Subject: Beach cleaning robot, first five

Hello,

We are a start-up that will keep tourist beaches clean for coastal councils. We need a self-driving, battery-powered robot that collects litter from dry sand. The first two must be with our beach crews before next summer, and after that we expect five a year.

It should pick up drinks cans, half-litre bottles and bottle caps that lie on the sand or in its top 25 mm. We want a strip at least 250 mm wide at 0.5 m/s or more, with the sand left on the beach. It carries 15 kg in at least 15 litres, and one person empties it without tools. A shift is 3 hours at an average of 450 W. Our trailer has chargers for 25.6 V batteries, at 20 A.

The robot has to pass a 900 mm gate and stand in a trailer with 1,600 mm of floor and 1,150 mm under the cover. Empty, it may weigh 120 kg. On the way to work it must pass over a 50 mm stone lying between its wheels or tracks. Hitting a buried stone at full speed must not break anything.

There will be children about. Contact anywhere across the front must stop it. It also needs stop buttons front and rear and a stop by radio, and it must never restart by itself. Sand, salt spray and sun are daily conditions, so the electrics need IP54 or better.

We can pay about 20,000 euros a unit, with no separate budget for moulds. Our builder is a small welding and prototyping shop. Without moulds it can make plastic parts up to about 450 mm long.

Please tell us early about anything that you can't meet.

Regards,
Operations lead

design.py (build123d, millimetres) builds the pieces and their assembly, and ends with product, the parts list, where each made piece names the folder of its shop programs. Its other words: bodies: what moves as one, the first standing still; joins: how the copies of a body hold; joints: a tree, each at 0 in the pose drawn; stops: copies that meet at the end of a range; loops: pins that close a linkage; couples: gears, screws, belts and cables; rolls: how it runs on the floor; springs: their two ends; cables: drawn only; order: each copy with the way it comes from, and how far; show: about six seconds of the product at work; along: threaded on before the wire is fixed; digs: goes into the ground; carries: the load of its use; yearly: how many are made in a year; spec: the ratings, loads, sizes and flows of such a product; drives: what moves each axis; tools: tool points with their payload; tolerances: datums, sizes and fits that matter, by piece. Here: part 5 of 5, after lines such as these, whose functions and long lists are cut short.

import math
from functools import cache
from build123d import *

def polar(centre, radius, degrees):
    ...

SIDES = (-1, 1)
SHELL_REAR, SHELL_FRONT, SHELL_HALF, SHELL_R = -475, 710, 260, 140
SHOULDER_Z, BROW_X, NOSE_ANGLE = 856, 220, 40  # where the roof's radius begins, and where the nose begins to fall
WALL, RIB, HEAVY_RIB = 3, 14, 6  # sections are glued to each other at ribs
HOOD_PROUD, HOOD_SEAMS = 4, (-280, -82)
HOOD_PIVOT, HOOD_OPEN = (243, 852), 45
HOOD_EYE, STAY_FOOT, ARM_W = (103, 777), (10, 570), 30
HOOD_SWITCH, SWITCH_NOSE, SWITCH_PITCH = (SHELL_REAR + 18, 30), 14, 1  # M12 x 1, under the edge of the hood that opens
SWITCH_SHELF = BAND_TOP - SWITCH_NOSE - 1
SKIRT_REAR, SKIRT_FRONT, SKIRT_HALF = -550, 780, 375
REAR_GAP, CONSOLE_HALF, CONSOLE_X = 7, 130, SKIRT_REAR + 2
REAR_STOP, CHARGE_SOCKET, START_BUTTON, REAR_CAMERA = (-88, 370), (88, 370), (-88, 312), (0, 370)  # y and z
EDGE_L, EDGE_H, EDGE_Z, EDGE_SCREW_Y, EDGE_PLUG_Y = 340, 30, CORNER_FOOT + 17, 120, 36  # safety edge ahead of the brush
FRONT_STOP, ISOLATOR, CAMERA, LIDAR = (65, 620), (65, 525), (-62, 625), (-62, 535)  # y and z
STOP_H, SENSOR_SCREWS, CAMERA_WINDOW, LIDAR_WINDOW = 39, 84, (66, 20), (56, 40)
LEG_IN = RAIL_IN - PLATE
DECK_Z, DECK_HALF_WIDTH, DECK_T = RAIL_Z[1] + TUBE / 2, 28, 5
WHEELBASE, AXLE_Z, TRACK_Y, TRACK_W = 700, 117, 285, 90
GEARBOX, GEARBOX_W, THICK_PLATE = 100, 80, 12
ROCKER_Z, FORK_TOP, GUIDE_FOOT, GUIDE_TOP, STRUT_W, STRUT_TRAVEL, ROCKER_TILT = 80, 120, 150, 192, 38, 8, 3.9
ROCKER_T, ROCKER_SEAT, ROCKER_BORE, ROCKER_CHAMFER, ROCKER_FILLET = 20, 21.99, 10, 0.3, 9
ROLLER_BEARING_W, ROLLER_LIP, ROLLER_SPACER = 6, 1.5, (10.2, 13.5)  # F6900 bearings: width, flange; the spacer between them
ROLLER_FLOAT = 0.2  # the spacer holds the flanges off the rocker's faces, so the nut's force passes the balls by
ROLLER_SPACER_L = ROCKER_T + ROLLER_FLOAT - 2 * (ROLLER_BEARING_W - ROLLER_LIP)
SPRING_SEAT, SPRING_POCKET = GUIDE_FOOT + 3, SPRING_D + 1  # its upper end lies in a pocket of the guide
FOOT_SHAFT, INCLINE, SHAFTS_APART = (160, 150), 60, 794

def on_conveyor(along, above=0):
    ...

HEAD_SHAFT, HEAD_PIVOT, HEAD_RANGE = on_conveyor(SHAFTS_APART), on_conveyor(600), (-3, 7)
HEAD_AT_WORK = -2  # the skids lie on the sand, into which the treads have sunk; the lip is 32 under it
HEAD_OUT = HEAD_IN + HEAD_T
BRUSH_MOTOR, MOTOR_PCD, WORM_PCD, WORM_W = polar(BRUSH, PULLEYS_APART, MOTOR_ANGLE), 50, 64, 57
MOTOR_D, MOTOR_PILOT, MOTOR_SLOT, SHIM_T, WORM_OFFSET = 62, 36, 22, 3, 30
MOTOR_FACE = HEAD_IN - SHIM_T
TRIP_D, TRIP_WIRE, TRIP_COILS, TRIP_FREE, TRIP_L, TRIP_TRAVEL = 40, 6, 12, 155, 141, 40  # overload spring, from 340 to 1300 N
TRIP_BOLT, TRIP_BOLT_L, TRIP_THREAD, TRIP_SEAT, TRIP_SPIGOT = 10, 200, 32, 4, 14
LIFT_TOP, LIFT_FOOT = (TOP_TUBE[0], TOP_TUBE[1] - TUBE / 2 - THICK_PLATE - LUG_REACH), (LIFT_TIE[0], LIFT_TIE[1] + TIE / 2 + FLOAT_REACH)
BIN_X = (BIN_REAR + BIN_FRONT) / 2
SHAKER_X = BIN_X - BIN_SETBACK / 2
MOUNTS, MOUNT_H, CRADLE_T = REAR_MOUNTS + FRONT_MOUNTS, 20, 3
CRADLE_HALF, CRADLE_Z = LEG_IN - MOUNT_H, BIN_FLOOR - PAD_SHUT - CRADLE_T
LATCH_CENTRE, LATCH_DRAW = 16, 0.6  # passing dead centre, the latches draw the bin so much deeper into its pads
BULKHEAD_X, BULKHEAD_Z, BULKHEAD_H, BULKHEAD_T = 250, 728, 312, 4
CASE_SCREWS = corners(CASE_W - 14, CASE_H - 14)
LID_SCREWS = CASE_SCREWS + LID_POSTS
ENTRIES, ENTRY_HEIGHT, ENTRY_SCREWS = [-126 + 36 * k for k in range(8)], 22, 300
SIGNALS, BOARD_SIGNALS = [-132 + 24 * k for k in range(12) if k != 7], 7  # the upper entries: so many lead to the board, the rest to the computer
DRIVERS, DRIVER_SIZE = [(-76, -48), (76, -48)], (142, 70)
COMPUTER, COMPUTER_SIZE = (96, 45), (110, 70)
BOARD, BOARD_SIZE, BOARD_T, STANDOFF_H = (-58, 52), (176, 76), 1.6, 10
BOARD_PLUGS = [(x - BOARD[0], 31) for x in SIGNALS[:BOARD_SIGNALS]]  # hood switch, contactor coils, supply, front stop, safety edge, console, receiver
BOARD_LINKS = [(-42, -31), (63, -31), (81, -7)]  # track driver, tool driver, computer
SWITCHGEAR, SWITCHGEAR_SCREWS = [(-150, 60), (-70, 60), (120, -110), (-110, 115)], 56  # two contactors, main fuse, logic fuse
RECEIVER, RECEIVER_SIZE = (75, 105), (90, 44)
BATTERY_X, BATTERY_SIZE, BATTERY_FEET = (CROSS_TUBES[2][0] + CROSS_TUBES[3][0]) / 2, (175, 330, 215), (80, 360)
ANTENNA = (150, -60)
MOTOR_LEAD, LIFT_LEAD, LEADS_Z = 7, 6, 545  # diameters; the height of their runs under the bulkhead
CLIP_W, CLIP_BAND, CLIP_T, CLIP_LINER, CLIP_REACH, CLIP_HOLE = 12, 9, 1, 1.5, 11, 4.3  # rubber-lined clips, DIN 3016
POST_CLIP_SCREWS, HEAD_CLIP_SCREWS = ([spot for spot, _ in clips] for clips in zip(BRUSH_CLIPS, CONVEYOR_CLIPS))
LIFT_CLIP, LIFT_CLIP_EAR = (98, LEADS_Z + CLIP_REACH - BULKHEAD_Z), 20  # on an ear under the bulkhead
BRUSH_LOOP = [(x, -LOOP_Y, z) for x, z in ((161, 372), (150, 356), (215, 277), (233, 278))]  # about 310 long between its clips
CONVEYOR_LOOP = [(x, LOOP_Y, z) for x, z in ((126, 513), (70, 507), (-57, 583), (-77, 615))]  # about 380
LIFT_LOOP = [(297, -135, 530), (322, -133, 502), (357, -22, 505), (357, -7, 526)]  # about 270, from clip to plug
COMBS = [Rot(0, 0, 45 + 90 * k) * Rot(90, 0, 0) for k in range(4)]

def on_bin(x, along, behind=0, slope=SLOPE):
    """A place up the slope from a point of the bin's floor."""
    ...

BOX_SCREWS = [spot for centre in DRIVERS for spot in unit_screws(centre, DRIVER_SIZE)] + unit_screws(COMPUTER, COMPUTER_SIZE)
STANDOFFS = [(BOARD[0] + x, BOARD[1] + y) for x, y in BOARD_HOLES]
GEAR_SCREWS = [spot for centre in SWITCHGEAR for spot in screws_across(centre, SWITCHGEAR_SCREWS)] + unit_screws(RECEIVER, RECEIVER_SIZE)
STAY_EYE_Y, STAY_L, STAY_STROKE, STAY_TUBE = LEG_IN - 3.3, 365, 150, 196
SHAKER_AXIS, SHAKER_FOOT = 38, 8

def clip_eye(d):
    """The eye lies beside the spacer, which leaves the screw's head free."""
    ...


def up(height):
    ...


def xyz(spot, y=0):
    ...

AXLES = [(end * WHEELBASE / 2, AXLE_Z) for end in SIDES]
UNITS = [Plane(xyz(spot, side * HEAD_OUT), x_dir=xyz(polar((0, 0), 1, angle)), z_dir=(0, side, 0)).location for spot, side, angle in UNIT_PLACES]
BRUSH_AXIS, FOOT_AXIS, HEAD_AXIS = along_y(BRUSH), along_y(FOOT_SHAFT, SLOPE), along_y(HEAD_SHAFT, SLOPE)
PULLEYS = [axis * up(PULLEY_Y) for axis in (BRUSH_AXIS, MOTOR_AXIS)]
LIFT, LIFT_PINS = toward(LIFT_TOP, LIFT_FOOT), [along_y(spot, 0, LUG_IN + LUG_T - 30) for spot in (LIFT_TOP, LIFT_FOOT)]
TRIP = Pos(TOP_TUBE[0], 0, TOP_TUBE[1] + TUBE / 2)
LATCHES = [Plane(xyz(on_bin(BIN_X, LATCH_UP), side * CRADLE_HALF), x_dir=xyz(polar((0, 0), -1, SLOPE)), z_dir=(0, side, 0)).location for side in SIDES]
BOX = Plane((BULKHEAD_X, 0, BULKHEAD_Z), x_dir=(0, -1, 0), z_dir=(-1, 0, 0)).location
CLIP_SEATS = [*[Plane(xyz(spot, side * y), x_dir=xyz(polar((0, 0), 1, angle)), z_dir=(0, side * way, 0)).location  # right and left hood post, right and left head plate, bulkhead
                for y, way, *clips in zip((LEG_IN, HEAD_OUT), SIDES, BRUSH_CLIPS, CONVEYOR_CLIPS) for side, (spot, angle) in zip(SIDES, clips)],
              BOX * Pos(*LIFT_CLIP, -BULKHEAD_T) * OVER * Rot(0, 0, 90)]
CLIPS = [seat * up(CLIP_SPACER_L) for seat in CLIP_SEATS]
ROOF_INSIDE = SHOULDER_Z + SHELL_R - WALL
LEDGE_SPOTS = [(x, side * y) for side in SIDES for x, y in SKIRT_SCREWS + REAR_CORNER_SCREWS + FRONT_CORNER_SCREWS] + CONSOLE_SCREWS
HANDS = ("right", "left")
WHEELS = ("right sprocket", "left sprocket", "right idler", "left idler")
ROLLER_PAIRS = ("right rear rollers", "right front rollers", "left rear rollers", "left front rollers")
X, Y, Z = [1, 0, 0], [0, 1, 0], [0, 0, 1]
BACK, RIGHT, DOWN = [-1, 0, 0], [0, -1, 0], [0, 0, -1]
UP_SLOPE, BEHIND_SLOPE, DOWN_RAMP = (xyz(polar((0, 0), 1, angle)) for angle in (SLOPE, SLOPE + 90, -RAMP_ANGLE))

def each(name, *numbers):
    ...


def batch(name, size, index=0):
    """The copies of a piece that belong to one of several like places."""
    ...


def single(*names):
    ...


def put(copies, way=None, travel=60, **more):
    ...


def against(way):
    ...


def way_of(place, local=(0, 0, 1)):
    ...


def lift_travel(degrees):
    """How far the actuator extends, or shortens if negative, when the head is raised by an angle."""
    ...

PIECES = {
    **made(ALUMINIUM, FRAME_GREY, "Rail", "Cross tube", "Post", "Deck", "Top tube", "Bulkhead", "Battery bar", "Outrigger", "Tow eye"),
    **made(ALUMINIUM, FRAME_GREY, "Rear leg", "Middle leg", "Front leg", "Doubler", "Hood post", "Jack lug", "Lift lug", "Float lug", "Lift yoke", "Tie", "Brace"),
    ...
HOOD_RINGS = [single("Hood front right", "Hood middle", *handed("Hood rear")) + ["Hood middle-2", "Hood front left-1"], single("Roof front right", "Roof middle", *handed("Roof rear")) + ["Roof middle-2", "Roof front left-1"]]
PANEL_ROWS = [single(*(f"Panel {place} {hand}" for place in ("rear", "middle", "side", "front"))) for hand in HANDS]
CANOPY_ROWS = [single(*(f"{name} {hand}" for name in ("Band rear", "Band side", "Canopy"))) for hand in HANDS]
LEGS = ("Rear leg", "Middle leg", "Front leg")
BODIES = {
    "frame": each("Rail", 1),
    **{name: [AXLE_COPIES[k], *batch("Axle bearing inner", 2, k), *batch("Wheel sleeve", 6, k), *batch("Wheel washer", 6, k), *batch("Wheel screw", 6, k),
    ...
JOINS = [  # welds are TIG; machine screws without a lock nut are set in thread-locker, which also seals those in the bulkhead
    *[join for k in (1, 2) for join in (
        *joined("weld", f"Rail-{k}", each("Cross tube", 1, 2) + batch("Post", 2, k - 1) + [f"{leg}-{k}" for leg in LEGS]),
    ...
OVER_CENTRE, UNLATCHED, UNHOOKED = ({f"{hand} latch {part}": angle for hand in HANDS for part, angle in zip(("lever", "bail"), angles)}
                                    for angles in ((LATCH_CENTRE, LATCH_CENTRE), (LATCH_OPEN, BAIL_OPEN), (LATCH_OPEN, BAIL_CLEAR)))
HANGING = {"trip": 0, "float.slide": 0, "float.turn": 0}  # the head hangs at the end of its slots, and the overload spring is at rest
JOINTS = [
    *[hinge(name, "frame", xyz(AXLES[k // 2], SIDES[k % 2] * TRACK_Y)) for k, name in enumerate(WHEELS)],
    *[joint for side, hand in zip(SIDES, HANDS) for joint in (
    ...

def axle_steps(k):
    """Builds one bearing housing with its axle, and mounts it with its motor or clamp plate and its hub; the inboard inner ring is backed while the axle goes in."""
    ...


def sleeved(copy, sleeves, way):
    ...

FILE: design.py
def track_steps(k):
    """The endless track is laid round both wheels and the bogie on the bench, and all slide onto the hubs together."""
    n, out = k + 1, [0, SIDES[k], 0]
    inner, steps = against(out), [put(f"Rocker-{n}"), put(f"Rocker bush-{n}", out, 20)]
    for pair in (2 * k + 1, 2 * k + 2):
        outside, inside = ([f"Roller bearing {part}-{copy}" for part in ("outer", "inner")] for copy in (2 * pair - 1, 2 * pair))
        steps += [put(outside, out, 20), put(f"Roller spacer-{pair}", inner, 20), put(inside, inner, 20)]
        steps += [sleeved(f"Roller-{copy}", f"Roller sleeve-{copy}", way) for copy, way in ((2 * pair - 1, out), (2 * pair, inner))]
        steps += [put(f"@roller-{2 * pair - 1}", out, 20), put(f"Roller screw-{pair}", out, 90), put(f"@roller-{2 * pair}", inner, 50), put(f"Roller washer-{pair}", inner, 20), put(f"Roller nut-{pair}", inner, 20)]
    steps += [put(f"Fork-{n}", Z), put(f"Rocker washer-{n}", out, 20), put(f"Rocker pin-{n}", out), put(f"Rocker nut-{n}", inner, 20),
              put(f"Strut bar-{n}", Z, 30), put(f"Strut pin-{2 * n - 1}", X, 40), put(f"Strut spring-{n}", Z, 70), put(f"Strut guide-{n}", Z), put(f"Strut pin-{2 * n}", X, 40), put(batch("Guide sleeve", 4, k), inner, 20)]
    on_wheels = lambda name: batch(name, 6, k) + batch(name, 6, k + 2)
    steps += [put(each("Wheel", n, n + 2), out, 110), put(on_wheels("Wheel sleeve"), out, 40), put(f"Track-{n}", in_place="wound")]
    return [{"group": f"track {n}", "steps": steps}, put(f"@track {n}", out, 110),
            put(on_wheels("Wheel washer"), out), put(on_wheels("Wheel screw"), out), put(batch("Guide washer", 4, k), out, 80), put(batch("Guide screw", 4, k), out, 80)]


def unit_steps(k):
    n, out = k + 1, way_of(UNITS[k])
    return [put([f"Flange unit-{n}", f"Flange unit ring-{n}"], out), put(batch("Unit screw", 2, k), against(out), 25), put(batch("Unit nut", 2, k), out, 20)]


def set_screw_step(k):
    return put(f"Ring set screw-{k + 1}", way_of(UNITS[k], Y), 10)


def from_both_sides(name, size, travel=60, way=RIGHT, first=0):
    return [put(batch(name, size, first), way, travel), put(batch(name, size, first + 1), against(way), travel)]


def from_within(name, size, travel, opening, reach):
    """Copies that come in between two walls through an opening, and then go outward to their places."""
    return [put(batch(name, size, k), path=[[0, -side * travel, 0], [reach * v for v in opening]]) for k, side in enumerate(SIDES)]


def stay_pin_steps(end):
    return [put(copy, way, 25) for n, way in ((2 * end + 1, Y), (2 * end + 2, RIGHT)) for copy in (*batch("Stay washer", 2, n - 1), f"Stay pin-{n}")]


def clip_steps():
    """Each clip is closed round its cable at a mark that sets the loop's length, and screwed on with it."""
    stacks = zip(batch("Clip spacer", 5), [*batch("Cable clip", 4), "Lift cable clip-1"], batch("Long clip screw", 2) + batch("Clip screw", 3))
    return [put(copy, way_of(seat), travel) for seat, stack in zip(CLIP_SEATS, stacks) for copy, travel in zip(stack, (20, 20, 60))]


LIFT_PATH = [[70, 0, 0], [0, 0, 580]]

ORDER = [
    put("Rail-1"), put(each("Cross tube", 1, 2), Y), put("Rail-2", Y), put(batch("Post", 4), Z), put("Rail-3", Z), put(each("Cross tube", 3, 4), Y), put("Rail-4", Z), put(batch("Battery bar", 2), Z, 20),
    *[step for plate in (*LEGS, "Hood post") for step in from_both_sides(plate, 1, 30, Y)], *from_both_sides("Jack lug", 1, 30, Y), *from_both_sides("Doubler", 2, 30, Y),
    put("Top tube-1", X), put("Bulkhead-1", BACK, 80), *from_both_sides("Outrigger", 2, 30), *from_both_sides("Tow eye", 2, 30, BACK), *from_both_sides("Deck", 1, 80),
    *[step for k in range(4) for step in axle_steps(k)],
    {"group": "head", "steps": [
        put("Head plate-1"), put(batch("Tie", 3) + single("Cowl", "Boot"), Y), put("Head plate-2", Y), put(batch("Belt slide", 3), against(BEHIND_SLOPE), 30), put("Brace-1", BEHIND_SLOPE, 40), put(batch("Float lug", 2), Z, 30),
        put(batch("Wear strip", 3), against(BEHIND_SLOPE), 20), put("Stripper-1", against(UP_SLOPE), 420), *from_both_sides("Stripper screw", 3, 20),
        {"group": "ramp", "steps": [put("Ramp-1"), put("Ramp bar-1", DOWN, 20)]},
        put("@ramp", DOWN_RAMP, 220), *from_within("Ramp screw", 2, 25, DOWN_RAMP, 300), *from_both_sides("Ramp screw", 1, 25, Y, first=4), *from_both_sides("Skid", 1, 30),
        *from_both_sides("Ramp nut", 2, 50), *from_both_sides("Ramp nut", 1, 20, first=4), *from_both_sides("Pivot sleeve", 1, 20), put("Pivot rod-1", RIGHT, 460),
        put(single("Conveyor motor", "Conveyor motor output"), Y), put(batch("Conveyor motor screw", 4), RIGHT, 20),
        *[put(copies, path=[[0, -50, 0], [150, 0, 150]]) for copies in ("Motor shim-1", single("Brush motor", "Brush motor shaft"))], put(batch("Brush motor screw", 4), Y, 20),
        *[step for k in range(4) for step in unit_steps(k)],
        put("Belt sprocket-1", path=[[-100 * v for v in BEHIND_SLOPE], [900 * v for v in UP_SLOPE]]), put("Foot shaft-1", RIGHT, 380), put(batch("Sprocket pin", 2), against(BEHIND_SLOPE), 40),
        {"group": "brush", "steps": [put("Brush core-1"), *[step for k, comb in enumerate(COMBS) for step in (put(f"Brush comb-{k + 1}", way_of(BRUSH_AXIS * comb, X), 20), put(batch("Comb screw", 4, k), way_of(BRUSH_AXIS * comb), 30))]]},
        put("@brush", xyz(polar((0, 0), 1, -20)), 260), put("Brush shaft-1", RIGHT, 400), put(batch("Core pin", 2), DOWN, 40),
        put("Belt sprocket-2", BEHIND_SLOPE, 100), {"group": "head shaft", "steps": [put("Head shaft-1"), put("Shaft key-3", UP_SLOPE, 10)]},
        put("@head shaft", Y, 420), put(each("Sprocket pin", 3, 4), BEHIND_SLOPE, 40), *unit_steps(4),
        *[set_screw_step(k) for k in range(5)], put("Conveyor belt-1", in_place="threaded"),
        *[step for k, place in enumerate(PULLEYS) for step in (put(f"Shaft key-{k + 1}", way_of(place, X), 10), put(f"Pulley-{k + 1}", Y, 30), put(f"Pulley set screw-{k + 1}", way_of(place, X), 15))],
        put("Brush belt-1", in_place="wound"),  # over the flanges, with the motor slid toward the brush
        put("Belt guard-1", Y), put("Guard cap-1", Y, 20), put(batch("Guard screw", 2), Y), put("Grommet-1", RIGHT, 20)]},
    put("@head", path=[[-500 * v for v in UP_SLOPE], [0, 0, -520]]), *from_both_sides("Rod screw", 1, 30),
    {"group": "yoke", "steps": [put("Lift yoke-1"), put(batch("Lift lug", 2), DOWN, 30)]},
    put("Trip guide-1", Z, 40), put("Trip spring-1", Z, 110), put("Trip cap-1", Z, 20), put("@yoke", DOWN, 30), put("Trip bolt-1", Z, 210),
    put(single("Lift housing", "Lift rod"), path=LIFT_PATH),
    *[put(batch(name, 2), path=[[0, y, 0], *LIFT_PATH]) for name, y in (("Lift pin", 50), ("Lift nut", -20))],
    *clip_steps(), *track_steps(0), *track_steps(1),
    put(batch("Jack screw", 2), BACK, 35), *from_both_sides("Rubber mount", len(MOUNTS), 20, Y), *from_both_sides("Mount nut", len(MOUNTS), 20),
    {"group": "cradle", "steps": [
        put("Cradle-1"), *from_both_sides("Bin rail", 2, 5, Y), put(batch("Cradle rib", 2), DOWN, 20), *from_both_sides("Latch catch", 1, 20), *from_both_sides("Latch rivet", 2, 20),
        put(batch("Cradle pad", 4), Z, 20), *from_within("Bin guide", 1, 50, UP_SLOPE, 320),
        put(single("Shaker", "Shaker rotor"), DOWN, 20), put(batch("Shaker screw", 4), Z, 20)]},
    put("@cradle", UP_SLOPE, 620), *from_within("Cradle screw", len(MOUNTS), 40, UP_SLOPE, 620),
    put("Battery-1", Z, 120), put(batch("Battery screw", 4), Z), *from_both_sides("Hood stop", 1, 20),
    put(single("Track driver", "Tool driver", "Computer") + batch("Standoff", len(STANDOFFS)), BACK), put(batch("Device screw", 6), BACK), put("Control board-1", BACK), put(batch("Board screw", len(STANDOFFS)), BACK, 20),
    {"group": "case", "steps": [put("Case-1"), put("Cable entry-1", DOWN, 20), put("Signal entry-1", Z, 20), *from_both_sides("Entry screw", 2, 20, DOWN)]}, put("@case", BACK, 80), put(batch("Case screw", 4), X, 25),
    *[put(copies, path=[[100, 0, 0], [0, 0, 400]]) for copies in (batch("Contactor", 2) + single("Main fuse", "Logic fuse", "Receiver"), batch("Device screw", len(BOX_SCREWS + GEAR_SCREWS))[len(BOX_SCREWS):])],
    put("Gasket-1", BACK, 20), put("Lid-1", BACK, 20), put(batch("Case screw", len(CASE_SCREWS + LID_SCREWS))[len(CASE_SCREWS):], BACK, 25),
    {"group": "bin", "steps": [put("Bin shell-1"), put(batch("Bin wall", 2), UP_SLOPE, 340), *from_both_sides("Latch pad", 1, 20), put(batch("Bin ear", 2), Z, 30), put(batch("Bin grip", 2), DOWN, 10)]},
    {"group": "front", "steps": [put("Panel front right-1"), put("Panel front left-1", Y, 20), put(single("Stop button", "Isolator"), X), put(batch("Panel nut", 2), BACK, 50),
                                 put(single("Camera", "Lidar"), BACK, 20), put(batch("Sensor screw", 4), X, 20)]},
    put("@front", X, 120), *[put(copy, way, 80) for row, way in zip(PANEL_ROWS, (RIGHT, Y)) for copy in row[2::-1]], put(batch("Foot screw", 4), DOWN, 440), *from_both_sides("Cover screw", 4, 40),
    {"group": "canopy", "steps": [put("Canopy right-1"), put("Antenna-1", DOWN, 20), put("Canopy left-1", Y, 20)]},
    put("@canopy", Z, 260), *[put(copy, way, 80) for row, way in zip(CANOPY_ROWS, (RIGHT, Y)) for copy in row[1::-1]], *from_both_sides("Cover screw", 2, 40, first=4), put(batch("Catch magnet", 2), Z, 10),
    put("Hood switch-1", path=[[0, 0, -18], [40, 0, 0]]), put("Switch nut-1", Z, 20),

    {"group": "nose", "steps": [put("Nose right-1"), put("Nose left-1", Y, 20)]}, put("@nose", Z, 340), *from_both_sides("Tongue screw", 3, 20),
    put("@bin", UP_SLOPE, 370),
    *[put([f"Latch {part}-{k + 1}" for part in ("base", "lever", "bail")], path=[way_of(latch, (6, 0, 0)), way_of(latch, (0, 0, 20))]) for k, latch in enumerate(LATCHES)], *from_both_sides("Latch screw", 2, 30),
    {"group": "console", "steps": [put("Console-1"), put(["Stop button-2", *single("Charge socket", "Start button")], BACK, 100), put(each("Panel nut", 3, 4, 5), X, 50),
                                   put("Camera-2", X, 50), put(each("Sensor screw", 5, 6), BACK, 20)]}, put("@console", BACK, 80),
    *from_both_sides("Side skirt", 5), *[put(single(*(f"{end} corner {hand}" for end in ("Rear", "Front"))), way, 250) for hand, way in zip(HANDS, (RIGHT, Y))], put(batch("Ledge screw", len(LEDGE_SPOTS)), Z, 30),
    put("Safety edge-1", X, 30), put(each("Sensor screw", 7, 8), BACK, 20),
    *[put([f"Gas spring tube-{k + 1}", f"Gas spring rod-{k + 1}"], way, 20) for k, way in enumerate((Y, RIGHT))], *stay_pin_steps(0),
    {"group": "hood", "steps": [put(HOOD_RINGS[0][0]), *[put(copy, way, 20) for copy, way in zip(HOOD_RINGS[0][1:], (BACK, BACK, Y, X, X))], *[put(copy, Z, 20) for copy in HOOD_RINGS[1]],
                                *from_both_sides("Hood insert", 1, 20, Y), put(["Hood magnet-1", *batch("Catch magnet", 2, 1)], DOWN, 10)]},
    put("@hood", BACK, 760), *from_both_sides("Hood pivot", 1, 50), *stay_pin_steps(1),
]


def waypoint(body, spot, way):
    return [body, [round(v, 1) for v in spot], [round(v, 3) for v in way.normalized()]]


def cable(d, *points, finish="black rubber"):
    """A cable through points (x, y, z), or (x, y, z, body) off the frame, with its corners rounded to four diameters."""
    spots, bodies = [Vector(*p[:3]) for p in points], [p[3] if len(p) > 3 else "frame" for p in points]
    legs = [b - a for a, b in zip(spots, spots[1:])]
    through = [(bodies[0], spots[0], legs[0])]
    for spot, body, before, after in zip(spots[1:], bodies[1:], legs, legs[1:]):
        reach = min(4 * d * math.tan(math.radians(before.get_angle(after)) / 2), 0.48 * before.length, 0.48 * after.length)
        through += [(body, spot - before.normalized() * reach, before), (body, spot + after.normalized() * reach, after)]
    through.append((bodies[-1], spots[-1], legs[-1]))
    return {"d": d, "finish": finish, "through": [waypoint(*point) for point in through]}


def looped(d, on_frame, belly, body, on_body):
    """A cable whose runs on the frame and on a moving body are joined by a service loop, which hangs free over its whole length."""
    fixed, moving = cable(d, *on_frame), cable(d, *[(*point, body) for point in on_body])
    spots = [Vector(*spot) for spot in (on_frame[-1], *belly, on_body[0])]
    legs = [(b - a) / (b - a).length ** 2 for a, b in zip(spots, spots[1:])]
    hanging = [waypoint("frame" if k < len(belly) / 2 else body, spot, legs[k] + legs[k + 1]) for k, spot in enumerate(belly)]
    return {**fixed, "through": fixed["through"] + hanging + moving["through"]}


def in_clip(k, *alongs, d=MOTOR_LEAD):
    """Places on the line of a clip's eye."""
    return [tuple((CLIPS[k] * Pos(*xyz(clip_eye(d), along))).position) for along in alongs]


def in_box(x, y, height=ENTRY_HEIGHT):
    return tuple((BOX * Pos(x, y, height)).position)


def on_board(spot, height=STANDOFF_H + BOARD_T, x=0, y=0):
    return in_box(BOARD[0] + spot[0] + x, BOARD[1] + spot[1] + y, height)


def from_below(k, down_to):
    """Out of a driver's socket and the lower cable entry."""
    return in_box(ENTRIES[k], DRIVERS[0][1] - DRIVER_SIZE[1] / 2 - 8), in_box(ENTRIES[k], down_to - BULKHEAD_Z)


def from_above(k, up_to):
    """Out of a socket of the control board or the computer, and the upper cable entry."""
    if k < BOARD_SIGNALS:
        return on_board(BOARD_PLUGS[k]), on_board(BOARD_PLUGS[k], ENTRY_HEIGHT, y=17), in_box(SIGNALS[k], up_to - BULKHEAD_Z)
    return in_box(SIGNALS[k], COMPUTER[1] + COMPUTER_SIZE[1] / 2 + 8), in_box(SIGNALS[k], up_to - BULKHEAD_Z)


def stud(k, side):
    return in_box(SWITCHGEAR[k][0] + side * 12, SWITCHGEAR[k][1], -BULKHEAD_T - (60 if k < 2 else 42))


def beyond(point, x=0, y=0, z=0):
    return point[0] + x, point[1] + y, point[2] + z


def along_deck(side, z, rear, y=241):
    return (170, side * (y - 36), z + 15), (90, side * y, z), (rear, side * y, z)


def to_track_motor(side):
    plug = (AXLES[0][0] + 160, side * (LEG_IN - GEARBOX_W / 2), AXLE_Z + 53)
    return *along_deck(side, 437, -155, y=239), (plug[0] - 15, side * 217, 437), (plug[0] - 15, side * 217, 280), beyond(plug, z=45), plug


def to_console(side, z, spot, depth, x=-420):
    end = (CONSOLE_X + depth, *spot)
    return *along_deck(side, z, -390), (x - 5, side * 170, z), (x, spot[0], 440), (x, *spot), end


BATTERY_TOP = DECK_Z + BATTERY_SIZE[2] + 14
MINUS, PLUS, CHARGE = ((BATTERY_X - 50, y, BATTERY_TOP) for y in (120, -120, 40))
ISOLATOR_END = (SHELL_FRONT - 45, *ISOLATOR)
BRUSH_PLUG, WORM_PLUG = xyz(BRUSH_MOTOR, MOTOR_FACE - 172), xyz(on_conveyor(SHAFTS_APART - 177, WORM_OFFSET), HEAD_OUT + WORM_W / 2)
COIL_Z = stud(0, 1)[2]
LIFT_PLUG, SHAKER_PLUG = tuple((LIFT * Pos(-38, 0, 112)).position), (SHAKER_X - 36, 0, CRADLE_Z - SHAKER_AXIS)
RED, GREY = "red rubber", "grey rubber"

# Rails. Battery, 25.6 V: 20 A at work, 80 A fuse; then the isolator.
#   Drives, 25.6 V behind two contactors in series, 16 mm2: track driver (2 x 18 A, 36 A peak) and, through it, tool driver (14 A, 28 A peak).
#   Logic, 25.6 V from the first contactor's input, through a 5 A fuse beside it and 3 A on the control board, and back to the track driver's minus:
#   the board's 5 V (0.5 A) and 3.3 V, the stop loop, the receiver, and the computer, whose isolated supply feeds both cameras (5 V), lidar (12 V) and antenna (3.3 V).
#   Charging, 20 A: from the rear socket to the battery's own fused port.
# Track motors: phases, Hall sensors and brake in one cable each from the track driver. Brush, conveyor and shaker (phases, Hall sensors)
#   and lift (motor, potentiometer): one cable each from the tool driver, which limits the lift's current to a push of 600 N.
#   Drivers, board, receiver and computer share a CAN bus; the hand transmitter steers the robot over it.
# Stop loop: both stop buttons, the safety edge, the receiver's stop contact and the hood switch lie in series with the contactors' coils.
#   An open loop drops the contactors; the drivers and their brake outputs go dead, and the springs close the brakes. The board switches
#   the coils on again only when the start button, which shares the rear stop button's cable, or the transmitter's is pressed and let go.
# Brush, conveyor and lift have flexible polyurethane cables, each with a service loop for the head's whole swing, float and trip included:
#   from a clip on a hood post to one on the head plate (brush right, conveyor left), and from the bulkhead's clip to the actuator's screwed plug.
# Outside these loops the cables are tied to the frame every 150; the ties are left out, and cores and sheaths are drawn as one
CABLES = [
    cable(8, PLUS, beyond(PLUS, z=53), beyond(stud(2, 1), x=84, z=82), beyond(stud(2, 1), x=84), stud(2, 1), finish=RED),
    cable(8, stud(2, -1), beyond(stud(2, -1), x=60), (370, -75, 730), (470, -20, 745), (615, 20, 650), (615, 20, 560), (615, 60, 500), beyond(ISOLATOR_END, y=-5), finish=RED),
    cable(8, beyond(ISOLATOR_END, y=5), (615, 70, 525), (615, 110, 600), (600, 150, 660), (400, 162, COIL_Z), stud(0, -1), finish=RED),
    cable(8, stud(0, 1), beyond(stud(0, 1), x=45), beyond(stud(1, -1), x=45), stud(1, -1), finish=RED),
    cable(8, *from_below(1, 525), (370, 90, 525), (370, 58, COIL_Z), stud(1, 1), finish=RED),
    cable(8, *from_below(2, 505), (392, 60, 505), (392, 120, 700), beyond(MINUS, z=53), MINUS),
    cable(7, CHARGE, beyond(CHARGE, z=75), (380, 180, 700), (380, 205, 470), *to_console(1, 455, CHARGE_SOCKET, 30)),
    cable(10, *from_below(0, 520), *to_track_motor(1)),
    cable(10, *from_below(3, 505), (228, -130, 505), *to_track_motor(-1)),
    looped(MOTOR_LEAD, [*from_below(6, LEADS_Z), *in_clip(0, -88, CLIP_W / 2)], BRUSH_LOOP, "head", [*in_clip(2, -CLIP_W / 2, BRUSH_MOTOR[0] - HEAD_CLIP_SCREWS[0][0]), BRUSH_PLUG]),
    looped(MOTOR_LEAD, [*from_below(4, LEADS_Z), (270, 24, LEADS_Z), *in_clip(1, 54, -CLIP_W / 2)], CONVEYOR_LOOP, "head", [*in_clip(3, -CLIP_W / 2, CLIP_W), WORM_PLUG]),
    looped(LIFT_LEAD, [*from_below(5, LEADS_Z), *in_clip(4, LIFT_CLIP[0] - ENTRIES[5], -CLIP_W / 2, d=LIFT_LEAD)], LIFT_LOOP, "lift housing", [beyond(LIFT_PLUG, z=-5), LIFT_PLUG]),
    cable(6, *from_below(7, 530), *along_deck(-1, 448, -205), (-250, -215, 448), (-250, -215, 255), (-285, -90, 255), (-285, 0, SHAKER_PLUG[2]), SHAKER_PLUG),
    cable(4, *from_above(0, 905), (150, 132, 905), (150, 200, 860), (215, 205, 540), *along_deck(1, 461, -390), (-440, 150, 461), (*HOOD_SWITCH, 461), (*HOOD_SWITCH, SWITCH_SHELF - 22), finish=GREY),
    cable(5, *from_above(1, 905), (280, 150, 905), (280, 150, COIL_Z + 21), finish=GREY),
    cable(5, (280, 129, COIL_Z), (280, 91, COIL_Z), finish=GREY),
    cable(5, beyond(stud(0, -1), z=4), beyond(stud(0, -1), x=30, z=20), beyond(stud(3, -1), x=45), stud(3, -1), finish=RED),
    cable(5, *from_above(2, 905), (335, 84, 905), beyond(stud(3, 1), x=39), stud(3, 1), finish=RED),
    cable(3, on_board(BOARD_PLUGS[2], x=4), on_board(BOARD_PLUGS[2], 45, x=4, y=-10), in_box(-80, -16, 45), in_box(-80, -31, 36)),
    cable(5, *from_above(3, 905), (330, 60, 905), (625, 85, 660), (625, *FRONT_STOP), (SHELL_FRONT - 47, *FRONT_STOP), finish=GREY),
    cable(5, *from_above(4, 905), (330, EDGE_PLUG_Y, 905), (640, EDGE_PLUG_Y, 650), (640, EDGE_PLUG_Y, 380), (730, EDGE_PLUG_Y, 380), (730, EDGE_PLUG_Y, EDGE_Z), (SKIRT_FRONT - 12, EDGE_PLUG_Y, EDGE_Z), finish=GREY),
    cable(5, *from_above(5, 905), (150, 12, 905), (150, -200, 870), (215, -205, 540), *to_console(-1, 460, REAR_STOP, 47), finish=GREY),
    cable(4, *[(CONSOLE_X + x, REAR_STOP[0], z) for x, z in ((47, REAR_STOP[1] - 6), (75, REAR_STOP[1] - 6), (75, START_BUTTON[1]), (47, START_BUTTON[1]))], finish=GREY),
    cable(5, *from_above(6, 925), in_box(RECEIVER[0], 925 - BULKHEAD_Z, -BULKHEAD_T - ENTRY_HEIGHT), in_box(RECEIVER[0], RECEIVER[1] + RECEIVER_SIZE[1] / 2 + 8, -BULKHEAD_T - ENTRY_HEIGHT), finish=GREY),
    cable(4, *from_above(7, 910), (*ANTENNA, 935), (*ANTENNA, ROOF_INSIDE - 18)),
    cable(5, *from_above(8, 905), (330, -90, 905), (625, -62, 660), (625, *CAMERA), (SHELL_FRONT - WALL - 35, *CAMERA)),
    cable(5, *from_above(9, 905), (330, -108, 905), (610, -100, 665), (610, *LIDAR), (SHELL_FRONT - WALL - 60, *LIDAR)),
    cable(5, *from_above(10, 905), (165, -132, 905), (165, -192, 860), (225, -195, 540), *to_console(-1, 454, REAR_CAMERA, WALL + 35, x=-434)),
    cable(6, in_box(-17, -40), in_box(17, -40), finish=RED),
    cable(6, in_box(-17, -64), in_box(17, -64)),
    *[cable(4, on_board(spot), on_board(spot, ENTRY_HEIGHT, y=-15), in_box(to, DRIVERS[0][1] + DRIVER_SIZE[1] / 2), finish=GREY) for spot, to in zip(BOARD_LINKS, (-100, 22))],
    cable(4, on_board(BOARD_LINKS[2]), on_board(BOARD_LINKS[2], ENTRY_HEIGHT, x=15), in_box(53, 45), finish=GREY),
]

SHOW = [({"lift": lift_travel(HEAD_RANGE[1]), "roll": 200}, 1),
        ({"lift": lift_travel(HEAD_AT_WORK), "roll": 350}, 0.8),
        ({"roll": 1300, "brush motor": 1800, "conveyor": 720, "shaker": 3600}, 2.4),
        ({"lift": 0, "hood": HOOD_OPEN}, 0.8),
        ({**OVER_CENTRE, "bin": -LATCH_DRAW}, 0.1), ({**UNLATCHED, "bin": 0}, 0.2), (UNHOOKED, 0.2),
        ({"bin": 220}, 1)]

product = {
    "name": "Tracked beach cleaning robot",
    "yearly": 5,
    "pieces": PIECES,
    "bodies": BODIES,
    "joins": JOINS,
    "joints": JOINTS,
    "stops": [{"joint": "hood", "at": HOOD_OPEN, "between": [f"Hood front {hand}-1", f"Hood stop-{k + 1}"]} for k, hand in enumerate(HANDS)] + [
        {"joint": "trip", "at": 0, "between": single("Lift yoke", "Top tube")}, {"joint": "trip", "at": TRIP_TRAVEL, "between": single("Trip cap", "Trip guide")}],
    "loops": [{"between": ["lift", "float"], "at": xyz(LIFT_FOOT), "axis": Y},
              *[{"between": [f"{hand} stay tube", "hood"], "at": xyz(HOOD_EYE, side * STAY_EYE_Y), "axis": Y} for side, hand in zip(SIDES, HANDS)]],
    "couples": [*[{"follows": WHEELS[k + 2], "drive": WHEELS[k], "between": each("Wheel", k + 3, k + 1), "belt": f"Track-{k + 1}"} for k in (0, 1)],
                *[{"follows": name, "drive": WHEELS[k // 2], "between": [f"Roller-{2 * k + 1}", f"Wheel-{k // 2 + 1}"], "belt": f"Track-{k // 2 + 1}"} for k, name in enumerate(ROLLER_PAIRS)],
                {"follows": "brush", "drive": "brush motor", "between": batch("Pulley", 2), "belt": "Brush belt-1"},
                {"follows": "conveyor foot", "drive": "conveyor", "between": batch("Belt sprocket", 2), "belt": "Conveyor belt-1"}],
    "springs": [{"copy": f"Strut spring-{k + 1}", "from": [f"{hand} strut", [0, SIDES[k] * TRACK_Y, FORK_TOP]], "to": ["frame", [0, SIDES[k] * TRACK_Y, SPRING_SEAT]]} for k, hand in enumerate(HANDS)] + [
        {"copy": "Trip spring-1", "from": ["frame", list((TRIP * up(TRIP_SEAT)).position)], "to": ["trip", list((TRIP * up(TRIP_SEAT + TRIP_L)).position)]}],
    "drives": [*[{"joint": f"{hand} sprocket", "by": [f"Track motor {hand}-1", f"Track motor output-{k + 1}"], "rated": 48, "peak": 96, "speed": 360, "brake": True} for k, hand in enumerate(HANDS)],
               {"joint": "lift", "by": single("Lift housing", "Lift rod"), "rated": 1500, "peak": 1500, "speed": 6, "brake": True},  # its screw locks itself
               {"joint": "brush motor", "by": single("Brush motor", "Brush motor shaft"), "rated": 4.5, "peak": 9, "speed": 1500},
               {"joint": "conveyor", "by": single("Conveyor motor", "Conveyor motor output"), "rated": 8, "peak": 16, "speed": 450},
               {"joint": "shaker", "by": single("Shaker", "Shaker rotor"), "rated": 0.09, "peak": 0.25, "speed": 18000}],
    "tools": [{"on": "Bin shell-1", "at": xyz(on_bin(BIN_X, 100)), "payload_kg": 15}],
    "carries": [{"on": ["Bin shell-1"], "newtons": 150}],
    "rolls": {"along": X, "wheels": [[WHEELS[k], f"Wheel-{k + 1}"] for k in (0, 1)]},  # the sprockets run on the tracks, and these on the sand
    "digs": ["Ramp-1", "Ramp bar-1", *batch("Head plate", 2), *batch("Skid", 2), *batch("Brush comb", 4)],
    "tolerances": {name: {"datums": [[*spot, 0]], "features": [{"at": [*spot, width], "place": ROLLER_FLOAT / 4}]}  # the two widths that set the roller bearings' float
                   for name, spot, width in (("Rocker", (ROCKER_BORE, 0), ROCKER_T), ("Roller spacer", (sum(ROLLER_SPACER) / 4, 0), ROLLER_SPACER_L))},
    "cables": CABLES,
    "order": ORDER,
    "show": [{"move": {**move, **HANGING}, "seconds": seconds, "steady": "conveyor" in move} for move, seconds in SHOW],
    "spec": {"grams": 90000,
             "size": [SKIRT_FRONT + EDGE_H - CONSOLE_X + STOP_H, 2 * SKIRT_HALF, SHOULDER_Z + SHELL_R + HOOD_PROUD], "volts": 25.6, "watts": 450, "run_hours": 3},
}
